Kick-off: soft surgical arm on a bench test rig

The surgical robotics group at a teaching hospital needs a soft arm for keyhole surgery, hung in a clear test box with water balloons as mock organs. Surgeons will practise creeping in beside an organ, drawing it aside and holding it. The group's own workshop will build ten a year for itself and partner clinics.

**The arm**
- Cradles a 270 g balloon. A 160 g balloon hangs beside it; both hang on strings.
- Curls at least 225 degrees in its best direction and 140 in any other, and lengthens by at least 45 mm.
- Soft wherever it can touch an organ; body no more than 42 mm across.
- Becomes at least a quarter stiffer on command, and stays stiff if power fails.

**The rig**
- Clear view from all round, with a hand's access from the front. Instruments up to 25 mm enter from above and the sides, camera heads up to 45 mm from behind.
- One press of a stop button takes all drive from the arm, and it stays off until someone restarts it on purpose. The button and whatever carries it must stand a 250 N blow.
- Fits a bench space of 600 x 600 mm, 400 mm high. One person carries it: 5 kg at most without balloons.
- The mount must also suit our carrier arm, which holds it above the box by two level 5 mm pins, 47 mm apart.

**Supplies**
- Air at 0.75 bar and vacuum at -0.98 bar, both in 4 mm hose.
- 24 V at 1 A, of which the arm's drive may take 8 W.
- A computer that sends 0 to 10 V signals.

**Use:** a dry indoor laboratory, several hours a day.

**Cost and making:** aim for 3,000 euros a set in parts and shop time. We are a small prototype workshop. One technician builds each set by hand, and there is no money for production tooling, so any moulds must be simple enough to pour and open at the bench.

# The design

**What the balloon asks of the arm**

The balloon weighs 0.27 x 9.81 = 2.65 N. It lies in the crook of the arm, so the root carries the largest moment. The arm must also hang down past the balloon, hook under it and lengthen.

Servo-driven links would give the moment easily, but they put hard edges against an organ. Pull cables in a soft body would need about 0.28 N m / 12 mm = 23 N each, and they can only shorten it. Air chambers both bend and lengthen the arm, so I use them.

**Two curves, not one**

One long module could curl as far, but in a single even arc. It cannot hang beside the balloon and then hook under it. I use two equal modules in line, each 50 mm long at rest between its anchor rings. Each should bend 127.5 degrees on one chamber and 80 on two, and stretch to 83.3 mm. Together that is 255 degrees, 160 in the weakest direction, and 66.6 mm of stretch. Equal modules share one set of moulds, which serves the cost aim.

**Making the air push lengthwise**

Each body is 25 mm across, with three chambers at 120 degrees round an 8 mm bore. The chambers are half-round, 4 mm in radius, flat side inward. That leaves 2.2 mm of outer wall and 2.3 mm to the bore. A round chamber between the same walls would have half the area.

Bare silicone would swell sideways. Winding thread round six chambers would stop that, but it is slow handwork. A bought polyester braid over each module does the same for the price of a sleeve. Its ten crimps stand 32 mm across. Each has about 8.85 mm of wall along its curve, so it unfolds to 88 mm and is still slack at 83.3.

Under pressure the chambers swell until they fill the braid, 31 mm inside its crests. At 0.65 bar that gives 0.065 x 755 mm² = 49 N; I count on 47 N.

**Moment at the root**

The balloon's middle lies 47 mm aside and 63 mm beyond the base module's bend centre, a lever of 79 mm about the bend axis: 2.65 x 0.079 = 0.21 N m. The arm beyond it weighs about 0.7 N at roughly 0.1 m, which adds 0.07. The need is 0.28 N m.

One chamber should push about 6 N sideways at the end of its 50 mm module, or 0.3 N m. That is an estimate, and the margin is thin. The tip module carries about 1.7 N at 45 mm, only 0.08 N m.

**Stiff without power**

Opposed chambers could stiffen the arm, but they go limp when the air vents. Instead, a latex sac with 1.2 g of coarse coffee fills each bore, and vacuum jams the grains. The vacuum valves are normally open, so the sacs jam when power fails, and a check valve holds the vacuum if the pump stops. A manual override lets the arm go limp.

**Eight tubes, two routes**

Each module needs three air tubes and one vacuum tube, all 2 x 1 mm silicone, to which silicone adhesive bonds. The 8 mm bore is full of coffee, so the tip module's tubes cannot pass through the base module. They slide through a nylon bush in the lid, hang outside and enter the junction's wall. A loop above the lid gives 80 mm of slack for stretch and bending. The base module's four run up the hollow mount.

**From soft rubber to a rigid mount**

A silicone root plug is bonded into an aluminium collar, and its bead sits in a groove. A 3 mm dowel keys plug, collar and flange, so the bending directions stay known. The collar's 38 mm shoulder bears under a 5 mm acrylic flange, and an M33 x 1.5 ring nut clamps it from above. On top, a sleeve with two ears takes the carrier's pins in 5.5 mm holes, 47 mm apart.

**A clear box that must take a blow**

The front stays open for hands. A rear wall and two front cheeks carry the lid, 240 mm above the floor. The lid has eighteen 30 mm ports, each cheek three more, and the rear wall seven of 52 mm.

The stop button sits 22.5 mm from the right cheek, which takes nearly all of the 250 N. As a pin-ended strip 90 mm wide and 240 high, the cheek buckles at 482 N in 5 mm acrylic, or 321 N if it were as narrow all the way up as at its ports. In 4 mm those figures would be 247 and 164 N, which leaves no margin. In the lid, 237 N x 22.5 mm on the 45 mm of sheet beside the button hole gives 28 MPa on average, under half of acrylic's strength, though the hole's edge sees more.

The box weighs about 2.7 kg in 5 mm sheet. In 8 mm it would take the rig to about 5.6 kg.

**Valves behind the wall**

Six bought proportional regulators feed the chambers, and two three-way valves switch the vacuum. They sit in two banks on milled manifolds, each with a relief valve at 0.9 bar. One bent stand carries both banks and the interface board on a tongue of the floor. The regulators' own pressure sensors are the only feedback from the arm; shape sensors would add cost and leads.

The stop button drops a self-holding relay. Every chamber vents, the sacs jam, and only the start button restores power. Leads of different kinds have different plugs.

**Ten a year by hand**

- The soft pieces are cast silicone, Shore 00-50, in moulds opened at the bench. The modules are straight, so their cores draw out.
- The box is laser-cut acrylic, tabbed and cemented, with small holes drilled.
- Collar, nut and sleeve are turned from 6061-T6; the sleeve's ears are then milled.

**Build and repair**

1. Bond each body between its end layers, slide on the braid and cast the anchor rings round its cuffs.
2. Thread in the evacuated sac and seal both ends.
3. Lead the tip module's tubes through the junction's wall and glue the air tubes into both modules. Join the modules at the junction, add the tip cap and bond the root into the collar.
4. Build the valve block on the floor, then add the rear wall and cheeks. Fit the arm to the lid from below and tighten the ring nut. Then set the lid on the box and fit the sleeve.
5. Connect the lines, leak-test and calibrate.

Valves and fittings unscrew. A torn module is cut out and replaced, since its joints are bonded.

**Check against the brief**

The model does not yet have the changes called for below: it still shows the arm and box at their present heights, the tubes loose outside the junction, the collar bare, and the valve stand where it blocks a port.

- 270 g balloon: to be tested; 0.28 N m needed, about 0.3 expected. The strings may carry part of the weight. How much bending the silicone takes must be worked out; if less than 0.28 N m is left, the module needs a wider braid.
- Curl of 225 and 140 degrees: 225 missed in the box; 255 and 160 expected of the free arm, to be tested. Run alone, the base module may bring the tip module to the lid at about 110 degrees. In the box the lid prevents 225: with 225 - 127.5 = 97.5 degrees in the base module, the junction lies about 65 mm below it, and the curled tip rises about 90. Before release the arm must hang more than 90 - 65 = 25 mm lower, in a box as much taller, and the cheeks' buckling must be worked out again. Each degree by which the tip module falls short of 127.5 asks for more height, so its curl must be measured first.
- Lengthening of 45 mm: to be tested; 66.6 mm expected, but the floor stops the straight arm at 54.
- Soft body within 42 mm: missed with the loose tubes. The body alone is 37 over the junction's rings, but the tubes stand about 13 mm off the junction, which makes about 50 mm over all, and they can snag. Before release they must enter the junction at a slant and lie under a soft stretch sleeve, in the 42 - 37 = 5 mm beside the rings; kinking and drag have to be tested. All below the aluminium collar is soft; the collar needs a soft cover.
- A quarter stiffer: to be tested; a third expected. It stiffens the arm but does not lock it.
- Stiff without power: to be tested. The normally open vacuum valves keep the sacs jammed, but how long the check valves hold them once the pump stops is unproven. The chambers vent, so a loaded arm may sag. The group has to say how far it may, and how long it must stay stiff.
- View and access: met in part; open front, 30 mm ports above and at the sides, 52 mm behind. The buttons' leads run down the right cheek's rear edge, clear of its ports. The hoses rise between two columns of the rear wall's ports, since the short way up would block the middle column. One valve bank stands close behind the port to the left of that column, and camera heads must use the others; the other bank stands about 90 mm behind the middle column. To free the blocked port, the valve stand must move back, and the 600 mm bench leaves 600 - 520 = 80 mm for that. The group has to say how long its camera heads are, and whether it can spare the view that the valve block hides from behind.
- Stop and restart: met by the relay.
- 250 N blow: not shown. The sums take a steady load, central on the cheek, but the blow lands 25 mm off the cheek's middle. That, its shock and the stress at the hole's edge must be worked out before release, and the bought switch tested.
- Bench space: met as drawn, 500 x 520 mm of 600 x 600, and about 330 of 400 high over the tube loops; the taller box may add 70.
- 5 kg: met, about 4.0.
- Carrier pins: met, 5.5 mm holes 47 mm apart for the 5 mm pins.
- Supplies: met for air, vacuum and signals by 4 mm fittings and 0 to 10 V regulators, and for current by about 0.35 A of 1. The drive's 8 W is not shown: eight valves at a nominal 1 W take it all, and relay and lamp add 0.3 W. The valves' greatest draw must be checked.
- 3,000 euros: not costed. Shared moulds, bought braid, cut sheet and pressure-only feedback serve it. Parts and the technician's hours for ten sets a year must be added up.
- Several hours a day: not shown. Wear of silicone, latex and tubes has to be tested over a life that the group names.

Without shape sensing, the computer cannot tell where the tip is under load; the group has to say whether it must. Like plugs can still be swapped, which works the wrong chamber until calibration shows it, so plugs and sockets must be numbered.

design.py (build123d, millimetres) builds the pieces and their assembly, and ends with product, the parts list, where each made piece names the folder of its shop programs. Its other words: bodies: what moves as one, the first standing still; joins: how the copies of a body hold; joints: a tree, each at 0 in the pose drawn; cables: drawn only; order: each copy with the way it comes from, and how far; show: about six seconds of the product at work; slings: cloth or cord fast to two bodies; bends: pressed aside as the other moves; yearly: how many are made in a year; spec: the ratings, loads, sizes and flows of such a product; drives: what moves each axis; tools: tool points with their payload. Part 1 of 2:

FILE: design.py
"""Two-module pneumatic soft arm for keyhole surgery, hung in its clear test box with two water balloons as mock organs."""
from build123d import *


# Module. Both are alike: cast straight, and drawn as they hang when vented. Only air curls them round the held balloon
body_d = 25
bore_d = 8  # jamming channel
chamber_r, chamber_flat, chamber_corner = 4, 6.3, 0.5  # half-round, flat side inward
chambers, chamber_start = 3, 180  # the first bends the module toward its key flat
tube_d, tube_bore = 2, 1  # silicone tube 2 x 1, to which silicone adhesive bonds
port_r = 8
rest_length, full_length = 50, 83.3  # between the anchor rings
body_h = 36
layer_h = 10  # of a closing layer, beyond the free length
layer_reach = (rest_length - body_h) / 2
pilot_h, pilot_lead_in = 3, 0.3  # three pilots enter the chambers: they centre and clock a layer, and lap its seam
key_flat, key_h = 11, 3  # on each end of a module
one_chamber_bend, two_chamber_bend, sway_limit = 127.5, 80, 100  # both modules together curl 255 degrees
key_heading = 53  # of the base module's key flat and the collar's dowel
tip_turn = -360 / chambers  # the chambers of both modules are in line

# Sheath: its crimps unfold to 88 mm, so it is still slack at full length
crimps = 10
crest_d, crest_round = 32, 2
sheath_wall = 0.5
crimp_pitch = rest_length / crimps
cuff_d, cuff_h, cuff_lip_d = body_d + 2 * sheath_wall, 4.5, 30  # potted end, turned out as a lip that the ring locks in

# Ends and junction
end_ring_d, end_ring_h = 33, 6
junction_ring_d, junction_ring_h = 37, 7
ring_edge = 1
junction_d, junction_h = 36, 23
junction_socket = layer_h - junction_ring_h
junction_web, pocket_d = 3, 21  # the tip cap is hollow behind the same web
inlet_z, inlet_pitch, inlet_heading = 9, 3.2, 25  # the tip module's four tubes are bonded in here, and lie slack inside
cap_d, cap_h = 33, 18
cap_socket = layer_h - end_ring_h
end_layer_d, end_layer_h = 34, 3
plug_h, bead_d, bead_z, bead_h = 11, 26.4, 2, 2.6  # root plug

# Jamming sac
sac_wall, sac_neck_d, sac_neck_h = 0.3, 3.2, 3
barrier_h = 1.5
seal_d = 5
filter_d, filter_h, filter_floor = 2.8, 3.5, 0.4
filter_z = -4.5
vacuum_tube_h = layer_h + filter_z + filter_h - filter_floor

# Test box
sheet = 5
lid_length, lid_width, box_height = 500, 280, 240
lid_z = sheet + box_height
corner_r = 3
wall_length, wall_y = 430, 135
wall_port_d, wall_port_pitch, wall_ports, wall_port_z, wall_port_rise = 52, 90, 5, 63, 71
cheek_width, cheek_x, cheek_y = 90, 235, -85
tab_w, tab_play = 30, 0.5
wall_tabs = (-180, -60, 60, 180)
cheek_tabs = (-25, 25)
cheek_port_d = 30
floor_back, tongue_x, tongue_back = 175, (-190, 10), 380  # the tongue carries the valve stand
lid_port_d = 30
lid_ports = ((-30, -80), (85, -30), (-115, -45), (-130, 30), (-155, -75), (-180, -30), (-180, 30), (95, -105), (125, -70))  # each has a twin across the centre
window_d, hub_d, hub_bore, spoke_w = 112, 74, 46, 14
strip_length, strip_h, strip_tabs, strip_tab_w, strip_at = 56, 30, (-16, 16), 12, (0, 105)
reducer_pitch, reducer_z, lines = 12, 9, 8
reducer_thread_h, reducer_nut_h = 10.5, 4.7
barb_d, barb_neck_d, barb_bore, barb_h = 1.5, 1.2, 0.7, 4  # for tube of 1 mm bore, which is pushed over it
string_hole_d = 1.5  # a knot on the lid stops each string

# Mount
flange_d, flange_holes, flange_hole_r, flange_hole_start = 72, 12, 30, 15
flange_screws, flange_screw_start, flange_play = 4, 45, 0.5
tube_hole_d, tube_hole_angle = 7.2, 165
bush_d, bush_bore, bush_lip_d, bush_lip_h = 7, 6, 10, 1  # keeps the sliding tubes off the cut edges
m3_clear, m4_clear, m5_clear = 3.4, 4.5, 5.3
cone_d, cone_top_d, cone_h = 31, 38, 11
stem_thread_d, stem_pitch, stem_thread_top = 33, 1.5, 27  # M33 x 1.5
relief_d, relief_z, relief_w = 30.6, 15, 3
dowel_d, dowel_length, dowel_z, dowel_r, dowel_play = 3, 12, 13, 10, 0.2  # ISO 2338; it keys the root plug to the collar, and the collar to the flange
stem_d, stem_top, stem_bore = 31, 47, 20
ribs, rib_pitch, rib_start, rib_tool_d, rib_depth = 6, 3, 29, 3, 0.6
spigot_d, spigot_play, collar_h = 26, 0.06, 74
socket_h = cap_socket + plug_h
seat_d = body_d + 0.2  # room for the adhesive
groove_d, groove_w = 26.8, 3  # takes the root plug's bead
lead_in = 0.5
nut_d, nut_h = 44, 10  # its face stands above the flange screws, so that a pin spanner swings all round
nut_pins, nut_pin_d, nut_pin_r, nut_pin_depth = 6, 2.5, 19.2, 4
sleeve_d, sleeve_h = 36, 36
ear_d, ear_h, ear_w, ear_round, ear_root = 58, 22, 10, 10, 3.5
ear_hole_d, ear_hole_x, ear_hole_z = 5.5, 23.5, 12
set_screw_d, set_screw_z, set_screws = 5, 17, 4
collar_z = lid_z - sheet - cone_h

# Stop and start buttons, on the lid's front right corner
button_d, button_hole_d, button_body_h, button_nut_h = 16, 16.4, 30, 4  # 16 mm panel switches
stop_at, start_at = (210, -110), (210, -70)
lead_y, lead_edge_y, lead_clip_z, lead_clips_x = 160, -50, 140, (200, 60)  # their leads run down the cheek's rear edge, clear of its ports, and along the floor, behind the rear wall

# Valve banks: three regulators and one vacuum valve for each module
manifold_length, manifold_depth, manifold_h = 72, 44, 22
station_pitch = 16
stations = [(k - 1.5) * station_pitch for k in range(4)]
valve_port_y, valve_screw_y, valve_port_d = 6, 16, 2.5
gallery_d, gallery_depth, gallery_z, gallery_thread, gallery_pitch = 7, 48, 11, 8, 1
outlet_z, relief_stud_h = 6, 8
mount_x = station_pitch
tap_drill = {3: 2.5, 4: 3.3, 5: 4.2, gallery_thread: gallery_d}
drill_point = 0.3  # of the drill's diameter
foot_depth, foot_h = 38, 6
regulator_w, regulator_depth, regulator_h, regulator_cap = 15, 25, 54, 14
vacuum_valve_w, vacuum_valve_depth, vacuum_valve_h = 12, 22, 28
socket_d, socket_reach, regulator_socket_z, vacuum_socket_z = 8, 0.5, 32, 21
hose_d, fitting_h, fitting_thread_h, vacuum_filter_h, check_valve_h = 4, 16, 4, 26, 20

# Valve stand: x to the right, y to the rear, z up from its foot
stand_at, stand_heading = (-75, 275), 45
stand_t, stand_bend_r, stand_corner_r = 3.04, 3.2, 5
stand_x, stand_h, stand_foot = (-30, 62), 125, 45
wing = ((-72, 22), (-72, 108), (-40, stand_h))  # corners of the part that carries the slanted bank
bank_at, bank_tilt = ((-46, 52), (21, 80)), (-60, 0)
foot_holes = ((-15, -28), (47, -28))
cable_window_d, cable_window_at = 20, (-28, 109)
grommet_d, grommet_bore, grommet_lip, grommet_barb = 25, 15, 2.5, 1
lamp_d, lamp_at = 5, (-62, 102)
board_length, board_width, board_t, board_hole_d, board_inset, board_at = 84, 60, 1.6, 3.2, 4, (16, 40)
standoff_d, standoff_h = 4.2, 10
board_holes = [(i * (board_length / 2 - board_inset), j * (board_width / 2 - board_inset)) for i in (-1, 1) for j in (-1, 1)]
plug_sites = {  # on the board
    **{f"regulator {k + 1}": (18 * (k % 3) - 12, 21 - 12 * (k // 3)) for k in range(6)},
    "vacuum 1": (36, 15), "vacuum 2": (36, 5), "lamp": (-35, 16), "stop": (-35, -13), "start": (-35, -2), "supply": (-21, -22), "computer": (14, -22)}
lamp_lead_pitch, lamp_plug_pitch = 2.54, 2  # 5 mm LED and JST PH
clip_y, clip_base, clip_t = 78, 16, 1.5
bench_cables = {"supply": (4, 37), "computer": (6, 2)}  # (diameter, x of its clip)

# Balloons, from the knot down: (drop, shift across, shift in depth, half width)
organ_rows = ((0, 0, 0, 5), (2, -3, 2, 14), (5.5, -6, 6, 22), (10, -8, 11, 29), (16, -7, 16, 34.5), (28, -4, 19, 39), (39, -1, 19, 41.5), (49, -1, 19, 38), (59, -4, 19, 28), (67, -6, 19, 18), (72, -7, 19, 9), (74, -7, 19, 1))
organ_fullness = 1.1
organ_at, organ_heading = (-52, -51, 233.5), 27
organ_string = (-62, -36)  # plumb over its middle
organ_cradled = (-47, -28, 28)  # its middle, from the base module's end, when it lies in the arm's crook
pear_rows = ((0, 2), (4.5, 6), (12, 13), (22, 21.5), (32, 27), (44, 30.5), (54, 31), (64, 29), (74, 23.5), (81, 16), (85, 9))  # (drop, radius)
pear_height = 87
pear_at = (50, -34, 215.5)

UP = (Align.CENTER, Align.CENTER, Align.MIN)
DOWN = (Align.CENTER, Align.CENTER, Align.MAX)


def chamber_section():
    with BuildSketch() as half_round:
        Circle(chamber_r)
        split(bisect_by=Plane.YZ)
        fillet(half_round.vertices().group_by(Axis.X)[0], chamber_corner)
    with BuildSketch() as section:
        with PolarLocations(chamber_flat, chambers, chamber_start):
            add(half_round.sketch)
    return section.sketch


def keyed_section():
    with BuildSketch() as section:
        Circle(body_d / 2)
        split(bisect_by=Plane.YZ.offset(key_flat), keep=Keep.BOTTOM)
    return section.sketch


def make_module_body():
    """One casting round three chamber cores and a central rod."""
    hollows = chamber_section()
    with BuildPart() as body:
        with BuildSketch():
            Circle(body_d / 2)
            Circle(bore_d / 2, mode=Mode.SUBTRACT)
            add(hollows, mode=Mode.SUBTRACT)
        extrude(amount=body_h)
    return body.part


def make_closing_layer():
    """Its outer face lies at z = 0."""
    keyed, pilots = keyed_section(), chamber_section()
    with BuildPart() as layer:
        extrude(keyed, amount=key_h)
        with BuildSketch(Plane.XY.offset(key_h)):
            Circle(body_d / 2)
        extrude(amount=layer_h + layer_reach - key_h)
        with BuildSketch(Plane.XY.offset(layer_h + layer_reach)):
            add(pilots)
        extrude(amount=pilot_h)
        chamfer(layer.edges().group_by(Axis.Z)[-1], pilot_lead_in)
        Hole(bore_d / 2)
    return layer.part


def make_port_layer():
    blank = make_closing_layer()
    with BuildPart() as layer:
        add(blank)
        with PolarLocations(port_r, chambers, chamber_start):
            Hole(tube_d / 2)
    return layer.part


def sheath_form(inset=0):
    """The solid inside the sheath's outer face, or inset from it, without the lips."""
    crest_x, valley_round = crest_d / 2 - crest_round, crimp_pitch / 2 - crest_round
    with BuildPart() as form:
        with BuildSketch(Plane.XZ):
            Rectangle(crest_x, rest_length, align=Align.MIN)
            with Locations(*[(crest_x, (k + 0.5) * crimp_pitch) for k in range(crimps)]):
                Circle(crest_round - inset)
            with Locations(*[(cuff_d / 2 - inset, k * crimp_pitch) for k in range(crimps + 1)]):
                SlotOverall(crest_d, 2 * (valley_round + inset), align=(Align.MIN, Align.CENTER), mode=Mode.SUBTRACT)
            with Locations((0, -cuff_h)):
                Rectangle(cuff_d / 2 - inset, rest_length + 2 * cuff_h, align=Align.MIN)
        revolve()
    return form.part


def make_sheath():
    """Expandable polyester braid. It lengthens as its crimps and mesh open, but cannot swell; the mesh is drawn as a plain wall"""
    outside, inside = sheath_form(), sheath_form(sheath_wall)
    with BuildPart() as sheath:
        add(outside)
        with BuildSketch(Plane.XY.offset(-cuff_h), Plane.XY.offset(rest_length + cuff_h - sheath_wall)):
            Circle(cuff_lip_d / 2)
        extrude(amount=sheath_wall)
        add(inside, mode=Mode.SUBTRACT)
    return sheath.part


def anchor_ring(d, h):
    """Cast round the sheath's cuff, which enters at z = 0; the silicone runs through the mesh and behind the lip."""
    with BuildPart() as ring:
        with BuildSketch():
            Circle(d / 2)
        extrude(amount=h)
        fillet(ring.edges().sort_by(Axis.Z)[0], ring_edge)
        Hole(body_d / 2)
        Hole(cuff_d / 2, cuff_h)
        with BuildSketch(Plane.XY.offset(cuff_h)):
            Circle(cuff_lip_d / 2)
        extrude(amount=-sheath_wall, mode=Mode.SUBTRACT)
    return ring.part


def make_end_ring():
    return anchor_ring(end_ring_d, end_ring_h)


def make_junction_ring():
    return anchor_ring(junction_ring_d, junction_ring_h)


def junction_blank():
    """A keyed socket at each end: the base module's at z = 0, the tip module's above the pocket."""
    keyed = keyed_section()
    with BuildPart() as blank:
        with BuildSketch():
            Circle(junction_d / 2)
        extrude(amount=junction_h)
        for z, turn in ((0, -tip_turn), (junction_h - junction_socket, 0)):
            with BuildSketch(Plane.XY.offset(z)):
                add(keyed, rotation=turn - inlet_heading)
            extrude(amount=junction_socket, mode=Mode.SUBTRACT)
        ends = blank.faces().sort_by(Axis.Z)
        chamfer([edge for face in (ends[0], ends[-1]) for edge in face.inner_wires()[0].edges()], lead_in)
        with Locations((0, 0, junction_h)):
            Hole(pocket_d / 2, junction_h - junction_socket - junction_web)
    return blank.part


def make_junction():
    blank = junction_blank()
    with BuildPart() as junction:
        add(blank)
        with BuildSketch(Plane.YZ):
            with Locations((0, inlet_z)), GridLocations(inlet_pitch, 0, chambers + 1, 1):
                Circle(tube_d / 2)
        extrude(amount=junction_d, mode=Mode.SUBTRACT)
    return junction.part


def make_tip_cap():
    with BuildPart() as cap:
        with BuildSketch():
            Circle(cap_d / 2)
        extrude(amount=cap_h)
        Hole(body_d / 2, cap_socket)
        chamfer(cap.faces().sort_by(Axis.Z)[0].inner_wires()[0].edges(), lead_in)
        with Locations((0, 0, cap_h)):
            Hole(body_d / 2, cap_h - cap_socket - junction_web)
    return cap.part


def make_end_layer():
    with BuildPart() as layer:
        with BuildSketch():
            Circle(end_layer_d / 2)
        extrude(amount=end_layer_h)
        fillet(layer.edges().sort_by(Axis.Z)[-1], end_layer_h / 2)
    return layer.part


def make_root_plug():
    """Closes the base module. It is bonded into the collar, where its bead keys the adhesive. Its lug lies on the module's flat, and its notch takes the dowel."""
    r, keyed = body_d / 2, keyed_section()
    with BuildPart() as plug:
        with BuildSketch(Plane.XZ):
            Polygon((0, 0), (r, 0), (r, bead_z), (bead_d / 2, bead_z), (bead_d / 2, bead_z + 1), (r, bead_z + bead_h), (r, plug_h), (0, plug_h), align=None)
        revolve()
        with BuildSketch():
            Circle(r)
            add(keyed, mode=Mode.SUBTRACT)
        extrude(amount=-key_h)
        with Locations((dowel_r - lead_in, 0, dowel_z - cap_socket - dowel_d / 2)):
            Box(r, dowel_d, plug_h, align=(Align.MIN, Align.CENTER, Align.MIN), mode=Mode.SUBTRACT)
        Hole(tube_d / 2)
        with PolarLocations(port_r, chambers, chamber_start):
            Hole(tube_d / 2)
    return plug.part


def make_jamming_sac():
    """Latex sleeve and the 2.7 cm3 of coffee in it, which fold and stretch as one; the grains are drawn as one mass"""
    reach = layer_h - barrier_h
    with BuildPart() as sac:
        for inset, mode in ((0, Mode.ADD), (sac_wall, Mode.SUBTRACT), (sac_wall + 0.05, Mode.ADD)):
            with BuildSketch(Plane.XY.offset(sac_neck_h - reach + inset)):
                Circle(bore_d / 2 - inset)
            extrude(amount=rest_length + 2 * (reach - inset) - sac_neck_h, mode=mode)
        with BuildSketch(Plane.XY.offset(-reach)):
            Circle(sac_neck_d / 2)
        extrude(amount=sac_neck_h + 2 * sac_wall)
        with Locations((0, 0, -layer_h)):
            Hole(tube_d / 2, vacuum_tube_h)
        with BuildSketch(Plane.XY.offset(filter_z)):
            Circle(filter_d / 2)
        extrude(amount=filter_h, mode=Mode.SUBTRACT)
    return sac.part


def sleeve(d, bore, h):
    with BuildPart() as ring:
        with BuildSketch():
            Circle(d / 2)
            if bore:
                Circle(bore / 2, mode=Mode.SUBTRACT)
        extrude(amount=h)
    return ring.part


def make_vacuum_tube():
    return sleeve(tube_d, tube_bore, vacuum_tube_h)


def make_neck_seal():
    return sleeve(seal_d, sac_neck_d, sac_neck_h)


def make_neck_barrier():
    """Fills the bore round tube and film down to the sac's shoulder, which it anchors"""
    with BuildPart() as barrier:
        with BuildSketch():
            Circle(bore_d / 2)
        extrude(amount=barrier_h + sac_neck_h)
        Hole(tube_d / 2)
        with Locations((0, 0, barrier_h + sac_neck_h)):
            Hole(seal_d / 2, sac_neck_h)
    return barrier.part


def make_end_barrier():
    return sleeve(bore_d, 0, barrier_h)


def make_sac_filter():
    with BuildPart() as cloth:
        with BuildSketch():
            Circle(filter_d / 2)
        extrude(amount=filter_h)
        Hole(tube_d / 2, filter_h - filter_floor)
    return cloth.part


dowel_place = Pos(dowel_r, 0, dowel_z) * Rot(0, 90, 0)


def make_collar():
    """Tapered collar and hollow ribbed stem; the base module's four tubes run up inside it."""
    c, spigot_r = lead_in, (spigot_d - spigot_play) / 2
    groove_z = cap_socket + bead_z
    with BuildPart() as collar:
        with BuildSketch(Plane.XZ):
            Polygon((seat_d / 2 + c, 0), (cone_d / 2, 0), (cone_top_d / 2, cone_h - c), (cone_top_d / 2, cone_h), (stem_thread_d / 2, cone_h),
                    (stem_thread_d / 2, stem_thread_top - 1), (stem_d / 2, stem_thread_top), (stem_d / 2, stem_top), (spigot_r, stem_top),
                    (spigot_r, collar_h - c), (spigot_r - c, collar_h), (stem_bore / 2 + c, collar_h), (stem_bore / 2, collar_h - c),
                    (stem_bore / 2, socket_h), (seat_d / 2, socket_h), (seat_d / 2, c), align=None)
            with Locations((relief_d / 2, relief_z)):
                Rectangle(stem_d, relief_w, align=Align.MIN, mode=Mode.SUBTRACT)
            with Locations((0, groove_z)):
                Rectangle(groove_d / 2, groove_w, align=Align.MIN, mode=Mode.SUBTRACT)
            with Locations(*[((stem_d + rib_tool_d) / 2 - rib_depth, rib_start + k * rib_pitch) for k in range(ribs)]):
                Circle(rib_tool_d / 2, mode=Mode.SUBTRACT)
        revolve()
        with Locations(dowel_place):
            Cylinder(dowel_d / 2, dowel_length, align=UP, mode=Mode.SUBTRACT)
    return collar.part


def make_ring_nut():
    with BuildPart() as nut:
        add(sleeve(nut_d, stem_thread_d, nut_h))
        chamfer(nut.edges().filter_by(GeomType.CIRCLE).group_by(SortBy.RADIUS)[-1], lead_in)
        with Locations((0, 0, nut_h)), PolarLocations(nut_pin_r, nut_pins):
            Hole(nut_pin_d / 2, nut_pin_depth)
    return nut.part


def support_outline():
    with BuildSketch() as outline:
        Circle(sleeve_d / 2)
        Rectangle(ear_d + 2 * ear_w, ear_w)
        fillet([v for v in outline.vertices() if abs(v.X) < sleeve_d / 2], ear_root)
    return outline.sketch


def make_upper_support():
    """Sleeve with two ears."""
    outline, r = support_outline(), ear_d / 2
    with BuildPart() as support:
        with BuildSketch(Plane.XZ) as profile:
            Polygon((0, 0), (r, 0), (r, ear_h), (sleeve_d / 2, ear_h), (sleeve_d / 2, sleeve_h - lead_in), (sleeve_d / 2 - lead_in, sleeve_h), (0, sleeve_h), align=None)
            fillet(profile.vertices().sort_by_distance((r, ear_h, 0))[0], ear_round)
        revolve()
        extrude(outline, amount=sleeve_h, mode=Mode.INTERSECT)
        Hole(spigot_d / 2)
        chamfer([e for e in support.edges().filter_by(GeomType.CIRCLE) if abs(e.radius - spigot_d / 2) < 0.01], lead_in)
        with Locations(Plane.XZ), Locations((-ear_hole_x, ear_hole_z), (ear_hole_x, ear_hole_z)):
            Hole(ear_hole_d / 2)
        with Locations(*set_screw_places):
            Hole(set_screw_d / 2, sleeve_d / 4)
    return support.part


set_screw_places = [Rot(0, 0, 45 + k * 360 / set_screws) * Pos(sleeve_d / 2, 0, set_screw_z) * Rot(0, 90, 0) for k in range(set_screws)]


def plate(outline, drilled=()):
    with BuildPart() as part:
        extrude(outline, amount=sheet)
        for place, size in drilled:
            with Locations(place):
                Hole(size / 2)
    return part.part


def on_bolt_circle(count, start):
    return [Rot(0, 0, start + k * 360 / count) * Pos(flange_hole_r, 0) for k in range(count)]


tube_hole = on_bolt_circle(1, tube_hole_angle)[0].position
flange_drilled = [(place, m3_clear) for place in on_bolt_circle(flange_holes, flange_hole_start) if (place.position - tube_hole).length > 1]
lid_drilled = [*[(place, m3_clear) for place in on_bolt_circle(flange_screws, flange_screw_start)], *[(Pos(*at), string_hole_d) for at in (organ_string, pear_at[:2])]]


def flange_outline():
    with BuildSketch() as outline:
        Circle(flange_d / 2)
        Circle((stem_thread_d + flange_play) / 2, mode=Mode.SUBTRACT)
        with Locations(Rot(0, 0, key_heading)):
            RectangleRounded(dowel_r + dowel_length + 1, dowel_d + dowel_play, 1, align=(Align.MIN, Align.CENTER), mode=Mode.SUBTRACT)
        with Locations(tube_hole):
            Circle(tube_hole_d / 2, mode=Mode.SUBTRACT)
    return outline.sketch


def make_flange():
    return plate(flange_outline(), flange_drilled)


def tab_slots():
    """Where the rear wall and the two cheeks enter lid and floor."""
    with BuildSketch() as slots:
        with Locations(*[(x, wall_y + sheet / 2) for x in wall_tabs]):
            Rectangle(tab_w + tab_play, sheet + tab_play)
        with Locations(*[(side * cheek_x, cheek_y + y) for side in (-1, 1) for y in cheek_tabs]):
            Rectangle(sheet + tab_play, tab_w + tab_play)
    return slots.sketch


def lid_outline():
    slots = tab_slots()
    with BuildSketch() as windows:
        Circle(window_d / 2)
        Circle(hub_d / 2, mode=Mode.SUBTRACT)
        with PolarLocations(0, 2, flange_screw_start, 180):
            Rectangle(2 * window_d, spoke_w, mode=Mode.SUBTRACT)
        fillet(windows.vertices(), corner_r)
    with BuildSketch() as outline:
        RectangleRounded(lid_length, lid_width, corner_r)
        add([slots, windows.sketch], mode=Mode.SUBTRACT)
        Circle(hub_bore / 2, mode=Mode.SUBTRACT)
        with Locations(*[(side * x, side * y) for x, y in lid_ports for side in (-1, 1)]):
            Circle(lid_port_d / 2, mode=Mode.SUBTRACT)
        with Locations(tube_hole):
            Circle(tube_hole_d / 2, mode=Mode.SUBTRACT)
        with Locations(stop_at, start_at):
            Circle(button_hole_d / 2, mode=Mode.SUBTRACT)
        with Locations(*[(strip_at[0] + x, strip_at[1]) for x in strip_tabs]):
            Rectangle(strip_tab_w + tab_play, sheet + tab_play, mode=Mode.SUBTRACT)
    return outline.sketch


def make_lid():
    return plate(lid_outline(), lid_drilled)


stand_place = Pos(*stand_at, sheet) * Rot(0, 0, stand_heading)
floor_holes = [tuple((stand_place * Pos(x, y)).position)[:2] for x, y in foot_holes]
counterbore_d, counterbore_h = 8, 2.5  # ISO 7380 M4


def floor_outline():
    slots, x, front = tab_slots(), lid_length / 2, -lid_width / 2
    with BuildSketch() as outline:
        Polygon((-x, front), (x, front), (x, floor_back), (tongue_x[1], floor_back), (tongue_x[1], tongue_back), (tongue_x[0], tongue_back), (tongue_x[0], floor_back), (-x, floor_back), align=None)
        fillet(outline.vertices(), corner_r)
        add(slots, mode=Mode.SUBTRACT)
    return outline.sketch


def make_floor():
    blank = plate(floor_outline())
    with BuildPart() as floor:
        add(blank)
        with Locations(*[Pos(x, y) * Rot(180, 0, 0) for x, y in floor_holes]):
            CounterBoreHole(m4_clear / 2, counterbore_d / 2, counterbore_h)
    return floor.part


def make_rear_wall():
    with BuildSketch() as outline:
        Rectangle(wall_length, box_height, align=(Align.CENTER, Align.MIN))
        with Locations(*[(x, box_height / 2) for x in wall_tabs]):
            Rectangle(tab_w, box_height + 2 * sheet)
        with Locations((0, wall_port_z)), GridLocations(wall_port_pitch, 0, wall_ports, 1):
            Circle(wall_port_d / 2, mode=Mode.SUBTRACT)
        with Locations(*[(0, wall_port_z + k * wall_port_rise) for k in (1, 2)]):
            Circle(wall_port_d / 2, mode=Mode.SUBTRACT)
    return plate(outline.sketch)


def make_cheek():
    with BuildSketch() as outline:
        Rectangle(cheek_width, box_height, align=(Align.CENTER, Align.MIN))
        with Locations(*[(x, box_height / 2) for x in cheek_tabs]):
            Rectangle(tab_w, box_height + 2 * sheet)
        with Locations(*[(0, wall_port_z + k * wall_port_rise) for k in range(3)]):
            Circle(cheek_port_d / 2, mode=Mode.SUBTRACT)
    return plate(outline.sketch)


reducer_at = [((k - 1.5) * reducer_pitch, reducer_z + row * reducer_pitch) for row in (1, 0) for k in (1, 2, 3, 0)]  # base module above, tip module below; vacuum last


def strip_outline():
    with BuildSketch() as outline:
        Rectangle(strip_length, strip_h, align=(Align.CENTER, Align.MIN))
        fillet(outline.vertices().group_by(Axis.Y)[-1], corner_r)
        with Locations(*[(x, 0) for x in strip_tabs]):
            Rectangle(strip_tab_w, 2 * sheet)
    return outline.sketch


def make_port_strip():
    """Carries the eight reducers from 4 mm hose to 2 mm tube."""
    return plate(strip_outline(), [(Pos(*at), m5_clear) for at in reducer_at])


# Holes of the manifold: (mouth, with z pointing out; thread, or 0 for a plain passage; depth of thread; depth of hole)
def top(x, y):
    return Pos(x, y, manifold_h)


valve_screw_places = [top(x, side * valve_screw_y) for x in stations for side in (-1, 1)]
outlet_places = [Pos(x, -manifold_depth / 2, outlet_z) * Rot(90, 0, 0) for x in stations]
inlet_places = [Pos(x, valve_port_y, 0) * Rot(180, 0, 0) for x in stations[1::2]]
mount_places = [Pos(side * mount_x, manifold_depth / 2, gallery_z) * Rot(-90, 0, 0) for side in (-1, 1)]
relief_place = Pos(-manifold_length / 2, valve_port_y, gallery_z) * Rot(0, -90, 0)
manifold_holes = [
    *[(place, 3, 7.5, 10) for place in valve_screw_places],
    *[(place, 5, 6, manifold_depth / 2 - valve_port_y + 2) for place in outlet_places],
    *[(place, 5, 6, gallery_z) for place in inlet_places],
    *[(place, 4, 7, 9.5) for place in mount_places],
    (relief_place, gallery_thread, relief_stud_h + 2, gallery_depth),
    *[(top(x, valve_port_y), 0, 0, manifold_h - gallery_z + 1) for x in stations],
    *[(top(x, -valve_port_y), 0, 0, manifold_h - outlet_z) for x in stations]]


def make_manifold():
    with BuildPart() as manifold:
        with BuildSketch():
            RectangleRounded(manifold_length, manifold_depth, 1)
        extrude(amount=manifold_h)
        for place, thread, thread_depth, depth in manifold_holes:
            size = tap_drill.get(thread, valve_port_d)
            with Locations(place):
                Hole(size / 2, depth)
                if thread:
                    Hole(thread / 2, thread_depth)
                with Locations((0, 0, -depth)):
                    Cone(0, size / 2, drill_point * size, align=DOWN, mode=Mode.SUBTRACT)
    return manifold.part


bank_places = [Pos(x, -manifold_depth / 2, z) * Rot(0, tilt, 0) for (x, z), tilt in zip(bank_at, bank_tilt)]
board_place = Pos(board_at[0], standoff_h, board_at[1]) * Rot(-90, 0, 180)
stand_screw_at = [(p.X, p.Z) for p in ((bank * place).position for bank in bank_places for place in mount_places)]
standoff_at = [(p.X, p.Z) for p in ((board_place * Pos(x, y)).position for x, y in board_holes)]
stand_outer_r = stand_bend_r + stand_t


def upright_outline():
    """The flat of the stand above its bend, as (x, z)."""
    low = stand_outer_r
    with BuildSketch() as outline:
        Polygon((stand_x[0], low), (stand_x[1], low), (stand_x[1], stand_h), *wing[::-1], (stand_x[0], wing[0][1]), align=None)
        fillet([v for v in outline.vertices() if v.Y > low + 1 and abs(v.X - stand_x[0]) > 1], stand_corner_r)
        with Locations(*stand_screw_at):
            Circle(m4_clear / 2, mode=Mode.SUBTRACT)
        with Locations(cable_window_at):
            Circle(cable_window_d / 2, mode=Mode.SUBTRACT)
    return outline.sketch


def make_valve_stand():
    upright, t, r, outer = upright_outline(), stand_t, stand_bend_r, stand_outer_r
    with BuildPart() as stand:
        with BuildSketch(Plane.XZ):
            add(upright)
            with Locations(*standoff_at):
                Circle(standoff_d / 2, mode=Mode.SUBTRACT)
            with Locations(lamp_at):
                Circle(lamp_d / 2, mode=Mode.SUBTRACT)
        extrude(amount=-t)
        with BuildSketch(Plane.YZ.offset(stand_x[0])), Locations(Pos(-r, outer) * Rot(0, 0, 180)):
            Circle(outer)
            Circle(r, mode=Mode.SUBTRACT)
            Rectangle(outer, outer, align=(Align.MAX, Align.MIN), mode=Mode.INTERSECT)
            with Locations((0, r)):
                Rectangle(stand_foot - r, t, align=Align.MIN)
        extrude(amount=stand_x[1] - stand_x[0])
        fillet(stand.edges().filter_by(Axis.Z).group_by(Axis.Y)[0], stand_corner_r)
        with Locations(*foot_holes):
            Hole(m4_clear / 2, outer)
    return stand.part


def make_board():
    with BuildPart() as board:
        with BuildSketch():
            Rectangle(board_length, board_width)
            with Locations(*board_holes):
                Circle(board_hole_d / 2, mode=Mode.SUBTRACT)
        extrude(amount=board_t)
    return board.part


# Bought parts
def valve(w, depth, h, socket_z, cap=0):
    with BuildPart() as unit:
        Box(w, foot_depth, foot_h, align=UP)
        Box(w, depth, h - cap, align=UP)
        if cap:
            with Locations((0, 0, h - cap)):
                Box(w - 1, depth - 1, 1, align=UP)
            with Locations((0, 0, h)):
                Box(w, depth, cap - 1, align=DOWN)
        chamfer(unit.edges().group_by(Axis.Z)[-1], 1)
        with Locations(Pos(0, -depth / 2, socket_z) * Rot(90, 0, 0)):
            Cylinder(socket_d / 2, socket_reach, align=UP)
        with GridLocations(0, 2 * valve_screw_y, 1, 2):
            Hole(m3_clear / 2, foot_h + 1)
        with GridLocations(0, 2 * valve_port_y, 1, 2):
            Hole(valve_port_d / 2, foot_h)
    return unit.part


def make_regulator():
    return valve(regulator_w, regulator_depth, regulator_h, regulator_socket_z, regulator_cap)


def make_vacuum_valve():
    return valve(vacuum_valve_w, vacuum_valve_depth, vacuum_valve_h, vacuum_socket_z)


def fitting(h, d, thread=5, thread_h=fitting_thread_h, across=8):
    """Hexagon, round body and release collar for 4 mm hose; the thread points to -z."""
    with BuildPart() as part:
        with BuildSketch():
            RegularPolygon(across / 2, 6, major_radius=False)
        extrude(amount=4)
        Cylinder(thread / 2, thread_h, align=DOWN)
        with Locations((0, 0, 4)):
            Cylinder(d / 2, h - 7, align=UP)
        Cylinder(2.8, h, align=UP)
        with Locations((0, 0, h)):
            Cylinder(3.8, 1.5, align=DOWN)
            Hole(hose_d / 2, 10)
        Hole(valve_port_d / 2)
    return part.part


def make_push_in_fitting():
    return fitting(fitting_h, 7.8)


def make_vacuum_filter():
    return fitting(vacuum_filter_h, 11)


def make_check_valve():
    return fitting(check_valve_h, 9)


barb_tip = reducer_thread_h + barb_h


def make_reducer():
    union = fitting(fitting_h, 7.8, thread_h=reducer_thread_h)
    with BuildPart() as reducer:
        add(union)
        with Locations((0, 0, -reducer_thread_h)):
            Cylinder(valve_port_d / 2, 1, align=UP)
            Cylinder(barb_neck_d / 2, barb_h / 2, align=DOWN)
        with Locations((0, 0, -barb_tip)):
            Cone(tube_bore / 2, barb_d / 2, barb_h / 2, align=UP)
        Hole(barb_bore / 2)
    return reducer.part


def make_relief_valve():
    with BuildPart() as relief:
        with BuildSketch():
            RegularPolygon(6, 6, major_radius=False)
        extrude(amount=5)
        Cylinder(5, 14, align=UP)
        Cylinder(gallery_thread / 2, relief_stud_h, align=DOWN)
        with Locations((0, 0, -relief_stud_h)):
            Hole(2, 6)
    return relief.part


def panel_button(head, edge):
    """Threaded body and bezel, with the head's outline above them."""
    r = button_d / 2
    with BuildPart() as button:
        with BuildSketch(Plane.XZ) as profile:
            Polygon((0, -button_body_h), (r, -button_body_h), (r, 0), (10, 0), (10, 6), (7, 6), *head, (0, head[-1][1]), align=None)
            fillet(profile.vertices().sort_by_distance((*head[-1], 0))[0], edge)
        revolve()
    return button.part


def make_stop_button():
    return panel_button(((7, 11), (15, 11), (15, 20)), 6)


def make_start_button():
    return panel_button(((7, 8),), 1)


def make_stop_nut():
    return hex_nut(button_d, 19, button_nut_h)


def make_dowel():
    with BuildPart() as dowel:
        Cylinder(dowel_d / 2, dowel_length, align=UP)
        chamfer(dowel.edges().filter_by(GeomType.CIRCLE), 0.3)
    return dowel.part


def make_tube_bush():
    with BuildPart() as bush:
        Cylinder(bush_lip_d / 2, bush_lip_h, align=UP)
        Cylinder(bush_d / 2, 2 * sheet, align=DOWN)
        Hole(bush_bore / 2)
        fillet(bush.edges().filter_by(GeomType.CIRCLE).group_by(SortBy.RADIUS)[0], 0.4)
    return bush.part


def make_lamp():
    with BuildPart() as lamp:
        Cylinder(lamp_d / 2, 8.6, align=UP)
        fillet(lamp.edges().sort_by(Axis.Z)[-1], 2.4)
        Cylinder(2.9, 1, align=UP)
        Box(3, 0.5, 4, align=DOWN)
    return lamp.part


def hex_socket(across):
    with BuildSketch() as socket:
        RegularPolygon(across / 2, 6, major_radius=False)
    return socket.sketch


def cap_screw(d, length, head_d, key):
    socket = Pos(0, 0, d) * hex_socket(key)
    with BuildPart() as screw:
        Cylinder(head_d / 2, d, align=UP)
        Cylinder(d / 2, length, align=DOWN)
        extrude(socket, amount=-0.55 * d, mode=Mode.SUBTRACT)
    return screw.part


def make_valve_screw():
    return cap_screw(3, 12, 5.5, 2.5)


def make_flange_screw():
    return cap_screw(3, 14, 5.5, 2.5)


def make_board_screw():
    return cap_screw(3, 6, 5.5, 2.5)


def make_manifold_screw():
    return cap_screw(4, 8, 7, 3)


def make_floor_screw():
    socket = Pos(0, 0, 2.2) * hex_socket(2.5)
    with BuildPart() as screw:
        Cylinder(3.8, 2.2, align=UP)
        fillet(screw.edges().sort_by(Axis.Z)[-1], 1.9)
        Cylinder(2, 10, align=DOWN)
        extrude(socket, amount=-1.3, mode=Mode.SUBTRACT)
    return screw.part


set_screw_h = 5


def make_set_screw():
    socket = hex_socket(2.5)
    with BuildPart() as screw:
        Cylinder(set_screw_d / 2, set_screw_h, align=DOWN)
        chamfer(screw.edges().sort_by(Axis.Z)[0], 0.6)
        extrude(socket, amount=-2, mode=Mode.SUBTRACT)
    return screw.part


def hex_nut(d, across, h):
    outline = hex_socket(across)
    with BuildPart() as nut:
        extrude(outline, amount=h)
        Hole(d / 2)
    return nut.part


def make_flange_nut():
    return hex_nut(3, 5.5, 2.4)


def make_floor_nut():
    return hex_nut(4, 7, 3.2)


def make_reducer_nut():
    return hex_nut(5, 8, reducer_nut_h)


def make_grommet():
    bore, seat, back = grommet_bore / 2, cable_window_d / 2, stand_t + grommet_lip
    with BuildPart() as grommet:
        with BuildSketch(Plane.XZ):
            Polygon((bore, -grommet_lip), (seat - 0.5, -grommet_lip), (seat + grommet_barb, 0), (seat, 0), (seat, stand_t),
                    (grommet_d / 2, stand_t), (grommet_d / 2, back), (bore, back), align=None)
        revolve()
    return grommet.part


def cable_clip(d):
    with BuildPart() as clip:
        with BuildSketch():
            RectangleRounded(clip_base, clip_base, 2)
        extrude(amount=clip_t)
        with BuildSketch(Plane.XZ), Locations((0, clip_t + d / 2 + 0.5)):
            Circle(d / 2 + 1.2)
            Circle(d / 2, mode=Mode.SUBTRACT)
        extrude(amount=3, both=True)
    return clip.part


def make_supply_cable_clip():
    return cable_clip(bench_cables["supply"][0])


def make_data_cable_clip():
    return cable_clip(bench_cables["computer"][0])


washer_h = 0.5


def make_washer():
    return sleeve(7, 3.2, washer_h)


def make_standoff():
    return sleeve(standoff_d, 3, standoff_h)


def make_held_balloon():
    with BuildPart() as balloon:
        for drop, across, depth, half in organ_rows:
            with BuildSketch(Plane.XY.offset(-drop)), Locations((across, depth)):
                Ellipse(half * organ_fullness, half, rotation=90)
        loft()
        with Locations((0, 0, 3.5)):
            Sphere(6.5)
        with Locations(Pos(1, -2, 5.5) * Rot(30, 15, 0)):
            Torus(5, 2.4)
    return balloon.part


def make_hanging_balloon():
    with BuildPart() as balloon:
        with BuildSketch(Plane.XZ):
            with BuildLine():
                Spline(*[(r, -drop) for drop, r in pear_rows], (0, -pear_height), tangents=((0.6, -1), (-1, 0)))
                Polyline((0, -pear_height), (0, 0), (pear_rows[0][1], 0))
            make_face()
        revolve()
        with Locations((0, 0, 3)):
            Sphere(4)
        with Locations(Pos(0.5, 0, 4) * Rot(0, 18, organ_heading)):
            Cone(2, 5.5, 9, align=UP)
            with Locations((0, 0, 9)):
                Cone(5.5, 3.5, 9, align=UP)
    return balloon.part


# Places. Each module's frame stands at the start of its free length
flip = Rot(180, 0, 0)
collar_place = Pos(0, 0, collar_z) * Rot(0, 0, key_heading)
base_start = collar_place * flip * Pos(0, 0, end_ring_h)
base_end = base_start * Pos(0, 0, rest_length)
tip_start = base_end * Pos(0, 0, junction_h + 2 * junction_ring_h) * Rot(0, 0, tip_turn)
tip_end = tip_start * Pos(0, 0, rest_length)
starts, ends = (base_start, tip_start), (base_end, tip_end)
junction_place = tip_start * Pos(0, 0, -junction_ring_h - junction_h) * Rot(0, 0, inlet_heading)
port_places = [start * Pos(0, 0, -layer_h) for start in starts]
support_place = Pos(0, 0, collar_z + stem_top)
flange_screw_places = [Pos(0, 0, lid_z) * place for place in on_bolt_circle(flange_screws, flange_screw_start)]
reducer_places = [Pos(strip_at[0] + x, strip_at[1] + sheet / 2, lid_z + sheet + z) * Rot(-90, 0, 0) for x, z in reducer_at]
banks = [stand_place * bank for bank in bank_places]
lamp_place = stand_place * Pos(lamp_at[0], stand_t + 1, lamp_at[1]) * Rot(90, 0, 0)
stop_place, start_place = (Pos(*at, lid_z + sheet) for at in (stop_at, start_at))
data_clip_places = [  # the leads pass along a clip's y
    stand_place * Pos(bench_cables["computer"][1], clip_y),
    Pos(cheek_x - sheet / 2, lead_edge_y, lead_clip_z) * Rot(90, -90, 0),
    *[Pos(x, lead_y, sheet) * Rot(0, 0, 90) for x in lead_clips_x]]

if __name__ == "__main__":
    port_layer, closing_layer, end_ring, junction_ring = make_port_layer(), make_closing_layer(), make_end_ring(), make_junction_ring()
    module_body, sheath, jamming_sac, cheek, manifold = make_module_body(), make_sheath(), make_jamming_sac(), make_cheek(), make_manifold()
    check_valve, stop_nut, data_clip = make_check_valve(), make_stop_nut(), make_data_cable_clip()
    vacuum_tube, sac_filter, neck_seal, neck_barrier, end_barrier = make_vacuum_tube(), make_sac_filter(), make_neck_seal(), make_neck_barrier(), make_end_barrier()
    regulator, vacuum_valve, push_in, vacuum_filter, relief_valve, reducer = make_regulator(), make_vacuum_valve(), make_push_in_fitting(), make_vacuum_filter(), make_relief_valve(), make_reducer()
    valve_screw, flange_screw, board_screw, manifold_screw, floor_screw, set_screw = make_valve_screw(), make_flange_screw(), make_board_screw(), make_manifold_screw(), make_floor_screw(), make_set_screw()
    flange_nut, floor_nut, reducer_nut, washer, standoff = make_flange_nut(), make_floor_nut(), make_reducer_nut(), make_washer(), make_standoff()
    assembly = Compound(children=[
        Location() * make_floor(),  # Floor-1
        Pos(0, wall_y + sheet, sheet) * Rot(90, 0, 0) * make_rear_wall(),  # Rear wall-1
        *[Pos(side * cheek_x - sheet / 2, cheek_y, sheet) * Rot(90, 90, 0) * cheek for side in (-1, 1)],  # Cheek
        Pos(0, 0, lid_z) * make_lid(),  # Lid-1
        Pos(strip_at[0], strip_at[1] + sheet / 2, lid_z + sheet) * Rot(90, 0, 0) * make_port_strip(),  # Port strip-1
        *[place * reducer for place in reducer_places],  # Reducer
        *[place * Pos(0, 0, -sheet - reducer_nut_h) * reducer_nut for place in reducer_places],  # Reducer nut
        Pos(0, 0, lid_z - sheet) * make_flange(),  # Flange-1
        *[place * Pos(0, 0, z) * washer for z in (-sheet - washer_h, sheet) for place in flange_screw_places],  # Washer
        *[place * Pos(0, 0, -sheet - washer_h) * flip * flange_screw for place in flange_screw_places],  # Flange screw
        *[place * Pos(0, 0, sheet + washer_h) * flange_nut for place in flange_screw_places],  # Flange nut
        Pos(tube_hole.X, tube_hole.Y, lid_z + sheet) * make_tube_bush(),  # Tube bush-1
        collar_place * make_collar(),  # Collar-1
        collar_place * dowel_place * make_dowel(),  # Dowel-1
        Pos(0, 0, lid_z) * make_ring_nut(),  # Ring nut-1
        support_place * make_upper_support(),  # Upper support-1
        *[support_place * place * Pos(0, 0, (spigot_d - spigot_play - sleeve_d) / 2 + set_screw_h) * set_screw for place in set_screw_places],  # Set screw
        port_places[0] * flip * make_root_plug(),  # Root plug-1
        *[place * port_layer for place in port_places],  # Port layer
        *[start * Pos(0, 0, layer_reach) * module_body for start in starts],  # Module body
        *[end * Pos(0, 0, layer_h) * flip * closing_layer for end in ends],  # Closing layer
        *[start * sheath for start in starts],  # Sheath
        *[place * end_ring for place in (base_start * flip, tip_end)],  # End ring
        *[place * junction_ring for place in (base_end, tip_start * flip)],  # Junction ring
        junction_place * make_junction(),  # Junction-1
        tip_end * Pos(0, 0, end_ring_h) * make_tip_cap(),  # Tip cap-1
        tip_end * Pos(0, 0, end_ring_h + cap_h) * make_end_layer(),  # End layer-1
        *[start * jamming_sac for start in starts],  # Jamming sac
        *[place * vacuum_tube for place in port_places],  # Vacuum tube
        *[start * Pos(0, 0, filter_z) * sac_filter for start in starts],  # Sac filter
        *[place * Pos(0, 0, barrier_h) * neck_seal for place in port_places],  # Neck seal
        *[place * neck_barrier for place in port_places],  # Neck barrier
        *[end * Pos(0, 0, layer_h - barrier_h) * end_barrier for end in ends],  # End barrier
        stand_place * make_valve_stand(),  # Valve stand-1
        *[Pos(x, y, counterbore_h) * flip * floor_screw for x, y in floor_holes],  # Floor screw
        *[Pos(x, y, sheet + stand_t) * floor_nut for x, y in floor_holes],  # Floor nut
        *[bank * manifold for bank in banks],  # Manifold
        *[bank * place * Pos(0, 0, stand_t) * manifold_screw for bank in banks for place in mount_places],  # Manifold screw
        *[bank * top(x, 0) * regulator for bank in banks for x in stations[:chambers]],  # Regulator
        *[bank * top(stations[-1], 0) * vacuum_valve for bank in banks],  # Vacuum valve
        *[bank * place * Pos(0, 0, foot_h) * valve_screw for bank in banks for place in valve_screw_places],  # Valve screw
        *[bank * place * push_in for bank in banks for place in outlet_places[:chambers] + inlet_places[:1]],  # Push-in fitting
        *[bank * inlet_places[1] * check_valve for bank in banks],  # Check valve
        *[bank * outlet_places[-1] * vacuum_filter for bank in banks],  # Vacuum filter
        *[bank * relief_place * relief_valve for bank in banks],  # Relief valve
        *[stand_place * Pos(x, 0, z) * Rot(-90, 0, 0) * standoff for x, z in standoff_at],  # Standoff
        stand_place * board_place * make_board(),  # Board-1
        *[stand_place * board_place * Pos(x, y, board_t) * board_screw for x, y in board_holes],  # Board screw
        stand_place * Pos(cable_window_at[0], 0, cable_window_at[1]) * Rot(-90, 0, 0) * make_grommet(),  # Grommet-1
        stand_place * Pos(bench_cables["supply"][1], clip_y) * make_supply_cable_clip(),  # Supply cable clip-1
        *[place * data_clip for place in data_clip_places],  # Data cable clip
        lamp_place * make_lamp(),  # Lamp-1
        stop_place * make_stop_button(),  # Stop button-1
        start_place * make_start_button(),  # Start button-1
        *[place * Pos(0, 0, -sheet - button_nut_h) * stop_nut for place in (stop_place, start_place)],  # Stop nut
        Pos(*organ_at) * Rot(0, 0, organ_heading) * make_held_balloon(),  # Held balloon-1
        Pos(*pear_at) * make_hanging_balloon(),  # Hanging balloon-1
    ])


def made(name, material, finish, **more):
    return {name: {"folder": name.lower().replace(" ", "_"), "material": material, "finish": finish, **more}}


def thread(male, d, pitch, start, end):
    return {"male": male, "d": d, "pitch": pitch, "from": list(start), "to": list(end)}


def copies(name, count, first=1):
    return [f"{name}-{k}" for k in range(first, first + count)]


def spot(place):
    return list(place.position)


def heading(place, way=1):
    return list(place.z_axis.direction * way)


silicone, pale_silicone, braid = "#b5b1ad plastic", "#d9d3ca plastic", "#b4b1b2 plastic"
m5_stud = [thread(True, 5, 0.8, (0, 0, 0), (0, 0, -fitting_thread_h))]
button_thread = [thread(True, button_d, 1, (0, 0, 0), (0, 0, -button_body_h))]
pieces = {
    # Platinum silicone, Shore 00-50. A module's three castings are flexible by being soft all through, not by being thin
    **made("Module body", "silicone", silicone, flexible=True),
    **made("Port layer", "silicone", silicone, flexible=True),
    **made("Closing layer", "silicone", silicone, flexible=True),
    **made("Root plug", "silicone", silicone),
    **made("End ring", "silicone", pale_silicone),
    **made("Junction ring", "silicone", pale_silicone),
    **made("Junction", "silicone", silicone),
    **made("Tip cap", "silicone", silicone),
    **made("End layer", "silicone", silicone),
    **made("Collar", "aluminium 6061-T6", "aluminium", threads=[thread(True, stem_thread_d, stem_pitch, (0, 0, relief_z + relief_w), (0, 0, stem_thread_top))]),
    **made("Ring nut", "aluminium 6061-T6", "aluminium", threads=[thread(False, stem_thread_d, stem_pitch, (0, 0, 0), (0, 0, nut_h))]),
    **made("Upper support", "aluminium 6061-T6", "aluminium"),
    **made("Flange", "acrylic", "clear"),
    **made("Lid", "acrylic", "clear"),
    **made("Rear wall", "acrylic", "clear"),
    **made("Cheek", "acrylic", "clear"),
    **made("Floor", "acrylic", "clear"),
    **made("Port strip", "acrylic", "clear"),
    **made("Manifold", "aluminium 6061-T6", "black anodised"),
    **made("Valve stand", "aluminium 5052-H32", "black paint"),
    **made("Board", "FR4", "green"),
    "Sheath": {"bought": "expandable polyester braid 32 x 140, bunched on a 25 mm rod and set in crimps with hot air", "material": "fabric", "finish": braid, "grams": 2, "flexible": True},
    "Jamming sac": {"bought": "latex sleeve 8 x 70, filled with 1.2 g of coarse ground coffee", "material": "rubber NR", "finish": "#5a3a22 plastic", "grams": 1.6, "flexible": True},
    "Vacuum tube": {"bought": "silicone tube 2 x 1, end of the vacuum line", "material": "silicone", "finish": "clear", "grams": 0.03},  # in one with the rest of its line
    "Sac filter": {"bought": "nylon filter cloth 10 x 10", "material": "fabric", "finish": "white plastic", "grams": 0.02},

    "Neck seal": {"bought": "paraffin sealing film", "material": "rubber", "finish": "white plastic", "grams": 0.03},
    "Neck barrier": {"bought": "silicone adhesive", "material": "silicone", "finish": pale_silicone, "grams": 0.2},
    "End barrier": {"bought": "silicone adhesive", "material": "silicone", "finish": pale_silicone, "grams": 0.1},
    "Regulator": {"bought": "proportional pressure regulator 0 to 0.65 bar with pressure sensor and base seals, 24 V 1 W, set point 0 to 10 V, vents when unpowered", "finish": "#cdc5b0 plastic", "grams": 45},
    "Vacuum valve": {"bought": "3/2 solenoid valve for vacuum, normally open, with manual override and base seals, 24 V 1 W", "finish": "black plastic", "grams": 18},
    "Push-in fitting": {"bought": "push-in fitting M5 for 4 mm hose, with sealing ring", "material": "brass C360", "finish": "nickel", "grams": 3, "threads": m5_stud},
    "Check valve": {"bought": "non-return valve for vacuum, M5 to 4 mm push-in, with sealing ring", "material": "brass C360", "finish": "nickel", "grams": 5, "threads": m5_stud},
    "Vacuum filter": {"bought": "vacuum filter 10 um, M5 to 4 mm push-in", "finish": "white plastic", "grams": 5, "threads": m5_stud},
    "Reducer": {"bought": "bulkhead reducer M5, 4 mm hose to a barb for 2 x 1 tube", "material": "brass C360", "finish": "nickel", "grams": 3, "threads": [thread(True, 5, 0.8, (0, 0, 0), (0, 0, -reducer_thread_h))]},
    "Relief valve": {"bought": "relief valve M8 x 1 with sealing ring, 0.9 bar", "material": "brass C360", "finish": "brass", "grams": 10, "threads": [thread(True, gallery_thread, gallery_pitch, (0, 0, 0), (0, 0, -relief_stud_h))]},
    "Stop button": {"bought": "emergency stop switch 16 mm, normally closed, 24 V 3 A", "finish": "red plastic", "grams": 16, "threads": button_thread},
    "Start button": {"bought": "push button 16 mm, normally open, 24 V 3 A", "finish": "green plastic", "grams": 10, "threads": button_thread},
    "Stop nut": {"bought": "panel nut M16 x 1", "finish": "nickel", "grams": 3, "threads": [thread(False, button_d, 1, (0, 0, 0), (0, 0, button_nut_h))]},
    "Lamp": {"bought": "LED 5", "finish": "red plastic"},
    "Standoff": {"bought": f"STANDOFF M3x{standoff_h}"},
    "Valve screw": {"bought": "ISO4762 M3x12"},
    "Flange screw": {"bought": "ISO4762 M3x14", "finish": "stainless steel"},
    "Board screw": {"bought": "ISO4762 M3x6"},
    "Manifold screw": {"bought": "ISO4762 M4x8"},
    "Floor screw": {"bought": "ISO7380 M4x10"},
    "Set screw": {"bought": "ISO4026 M5x5", "finish": "blackened steel"},
    "Flange nut": {"bought": "ISO4032 M3"},
    "Floor nut": {"bought": "ISO4032 M4"},
    "Reducer nut": {"bought": "ISO4032 M5"},
    "Washer": {"bought": "ISO7089 M3"},
    "Dowel": {"bought": f"ISO2338 {dowel_d}x{dowel_length}", "finish": "stainless steel"},
    "Tube bush": {"bought": "flanged nylon bush 6 x 7 x 10", "material": "PA6", "finish": "white plastic", "grams": 0.2},
    "Grommet": {"bought": "push-in grommet for a 20 mm hole in 3 mm sheet, bore 15", "material": "rubber EPDM", "finish": "black rubber", "grams": 2},
    "Supply cable clip": {"bought": "self-adhesive cable clip, 4 mm", "material": "PA6", "finish": "black plastic", "grams": 0.6},
    "Data cable clip": {"bought": "self-adhesive cable clip, 6 mm", "material": "PA6", "finish": "black plastic", "grams": 0.7},
    "Held balloon": {"bought": "latex balloon filled with water, 270 g", "material": "rubber NR", "finish": "#f8691a plastic", "grams": 270, "prop": True},
    "Hanging balloon": {"bought": "latex balloon filled with water, 160 g", "material": "rubber NR", "finish": "#f5301c plastic", "grams": 160, "prop": True},
}

bodies = {
    "frame": ["Floor-1"],
    "junction": ["End barrier-1", *copies("Junction ring", 2), "Junction-1"],
    "tip": ["End barrier-2", "End ring-2", "Tip cap-1", "End layer-1"],
    "held balloon": ["Held balloon-1"],
    "hanging balloon": ["Hanging balloon-1"]}
# Acrylic is cemented, and silicone is bonded to metal, latex and tube with silicone adhesive.
joins = [
    *[[wall, deck, "glue"] for wall in ("Rear wall-1", *copies("Cheek", 2)) for deck in ("Floor-1", "Lid-1")],
    ["Port strip-1", "Lid-1", "glue"],
    ["Tube bush-1", "Lid-1", "glue"],
    ["Dowel-1", "Collar-1", "press"],
    *[[root, "Collar-1", "glue"] for root in ("Root plug-1", "Port layer-1", "End ring-1")],
    ["Root plug-1", "Port layer-1", "glue"],
    *[["Junction-1", other, "glue"] for other in ("Closing layer-1", "End barrier-1", "Port layer-2", *copies("Junction ring", 2))],
    *[["Tip cap-1", other, "glue"] for other in ("Closing layer-2", "End barrier-2", "End ring-2", "End layer-1")],
    *[[standoff, "Valve stand-1", "press"] for standoff in copies("Standoff", 4)],
    ["Grommet-1", "Valve stand-1", "snap"],
    *[[clip, "Floor-1", "glue"] for clip in ("Supply cable clip-1", "Data cable clip-1", *copies("Data cable clip", 2, 3))],
    ["Data cable clip-2", "Cheek-2", "glue"],
    ["Lamp-1", "Valve stand-1", "glue"]]
joints, drives, slings, bends, module_steps, flows = [], [], [], [], [], []

# A module has no slide or hinge: it bends, sways and stretches all along its length, and springs back straight when vented.
# Each of the three axes is given to one of its castings; sway, which lies between one chamber's bend and two's, takes their middle
stretch_z, bend_z, sway_z = 3, 15, 38
bend_growth = 25  # the chambers that bend a module lengthen it too
for n, (module, start, on, moves, rings) in enumerate((
        ("base", base_start, "frame", "junction", ("End ring-1", "Junction ring-1")),
        ("tip", tip_start, "junction", "tip", ("Junction ring-2", "End ring-2"))), 1):
    port, body, closing, sleeve_copy, sac, tube = (f"{name}-{n}" for name in ("Port layer", "Module body", "Closing layer", "Sheath", "Jamming sac", "Vacuum tube"))
    cloth, film, neck_barrier, end_barrier = (f"{name}-{n}" for name in ("Sac filter", "Neck seal", "Neck barrier", "End barrier"))
    grown = {f"{module} stretch": bend_growth}
    bodies[on] += [port, tube, film, neck_barrier]
    bodies |= {f"{module} middle": [body, sleeve_copy, sac, cloth], f"{module} end": [closing]}
    joints += [
        {"name": f"{module} stretch", "type": "slide", "on": on, "moves": f"{module} middle", "at": spot(start * Pos(0, 0, stretch_z)), "axis": heading(start),
         "range": [0, full_length - rest_length], "flexes": port, "holds_by": "load"},  # the air's pressure ends its travel
        {"name": f"{module} bend", "type": "hinge", "on": f"{module} middle", "moves": f"{module} end", "at": spot(start * Pos(0, 0, bend_z)), "axis": list(start.y_axis.direction),
         "range": [-two_chamber_bend, one_chamber_bend], "flexes": body, "after": grown},
        {"name": f"{module} sway", "type": "hinge", "on": f"{module} end", "moves": moves, "at": spot(start * Pos(0, 0, sway_z)), "axis": list(start.x_axis.direction),
         "range": [-sway_limit, sway_limit], "flexes": closing, "after": grown}]
    # At 0.65 bar the chambers swell until they fill the sheath, so that the air acts on its whole bore: three push 47.1 N, and one pushes 5.95 N sideways on the 50 mm module.
    # The same three chambers work all three axes; the brake is the jamming sac, which stiffens the module by a third or more but does not lock it
    drives += [
        {"joint": f"{module} stretch", "by": [port, body], "rated": 47.1, "peak": 47.1, "speed": 20, "brake": True},
        {"joint": f"{module} bend", "by": [body, closing], "rated": 0.3, "peak": 0.3, "speed": 60, "brake": True},
        {"joint": f"{module} sway", "by": [closing, rings[1]], "rated": 0.3, "peak": 0.3, "speed": 60, "brake": True}]
    slings += [[sleeve_copy, on, moves], [sac, on, moves]]
    bends += [[sleeve_copy, closing], [sac, closing]]
    joins += [
        [port, body, "glue"], [body, closing, "glue"],
        *[[ring, sleeve_copy, "overmould"] for ring in rings], [rings[0], port, "glue"], [rings[1], closing, "glue"],
        *[[neck_barrier, other, "glue"] for other in (port, tube, sac)], *[[end_barrier, other, "glue"] for other in (closing, sac)]]
    module_steps += [{"group": f"{module} module", "steps": [
        {"put": [port]},
        *[{"put": [copy], "from": heading(start), "travel": 10} for copy in (body, closing)],
        {"put": [sleeve_copy], "from": heading(start), "travel": 70},
        *[{"put": [ring], "from": heading(start, way), "travel": 15} for ring, way in zip(rings, (-1, 1))],
        # Filter, tube and film go into the sac first; it is then evacuated to a firm rod and threaded through the bore with them
        {"put": [sac], "in_place": "threaded"},
        {"put": [cloth], "in_place": "threaded"},
        {"put": [tube], "from": heading(start, -1), "travel": 15},
        {"put": [film], "in_place": "wound"},
        {"put": [neck_barrier, end_barrier], "in_place": "poured"}]}]
    # Each tube is glued through the whole port layer, and opens into its chamber
    flows += [{"of": "air", "bar": 0.65, "bore": tube_bore, "in": spot(place), "out": spot(place * Pos(0, 0, layer_reach + body_h - pilot_h - 2))}
              for place in (start * Rot(0, 0, chamber_start + k * 360 / chambers) * Pos(port_r, 0) for k in range(chambers))]

# Each balloon swings on a string of fixed length
joints += [{"name": f"{name} string", "type": "ball", "on": "frame", "moves": f"{name} balloon", "at": [*at, lid_z], "axis": [0, 0, 1], "range": [-swing, swing], "slack": True}
           for name, at, swing in (("held", organ_string, 10), ("hanging", pear_at[:2], 5))]


def line(d, finish, *stops):
    """A tube or cable through places: (body, point), or a bare point on the frame. It heads from the point before to the point after."""
    stops = [stop if isinstance(stop[0], str) else ("frame", stop) for stop in stops]
    points = [Vector(*point) for _, point in stops]
    legs = [(b - a).normalized() for a, b in zip(points, points[1:])]
    ways = [legs[0], legs[0], *[(a + b).normalized() for a, b in zip(legs[1:], legs[2:-1])], legs[-1], legs[-1]][:len(points)]
    return {"d": d, "finish": finish, "through": [[body, list(point), list(way)] for (body, _), point, way in zip(stops, points, ways)]}


def out_of(place, *distances):
    return [spot(place * Pos(0, 0, z)) for z in distances]


def on_stand(x, y, z):
    return spot(stand_place * Pos(x, y, z))


def on_junction(x, y, z):
    return "junction", spot(junction_place * Pos(x, y, z))


def mouth(module, k, z):
    """On the line of a module's k-th tube, z from the outer face of its port layer; the last is the vacuum tube."""
    return spot(port_places[module] * Rot(0, 0, chamber_start + k * 360 / chambers) * Pos(port_r * (k < chambers), 0, z))


def plug(name, across=0):
    return out_of(stand_place * board_place * Pos(across, 0) * Pos(*plug_sites[name], board_t), 18, 6)


clear, blue, green, grey = "#c9cdd6 plastic", "#1c4fa8 plastic", "#5fc22b plastic", "#c4beb4 plastic"
quad = ((1, 1), (1, -1), (-1, -1), (-1, 1))
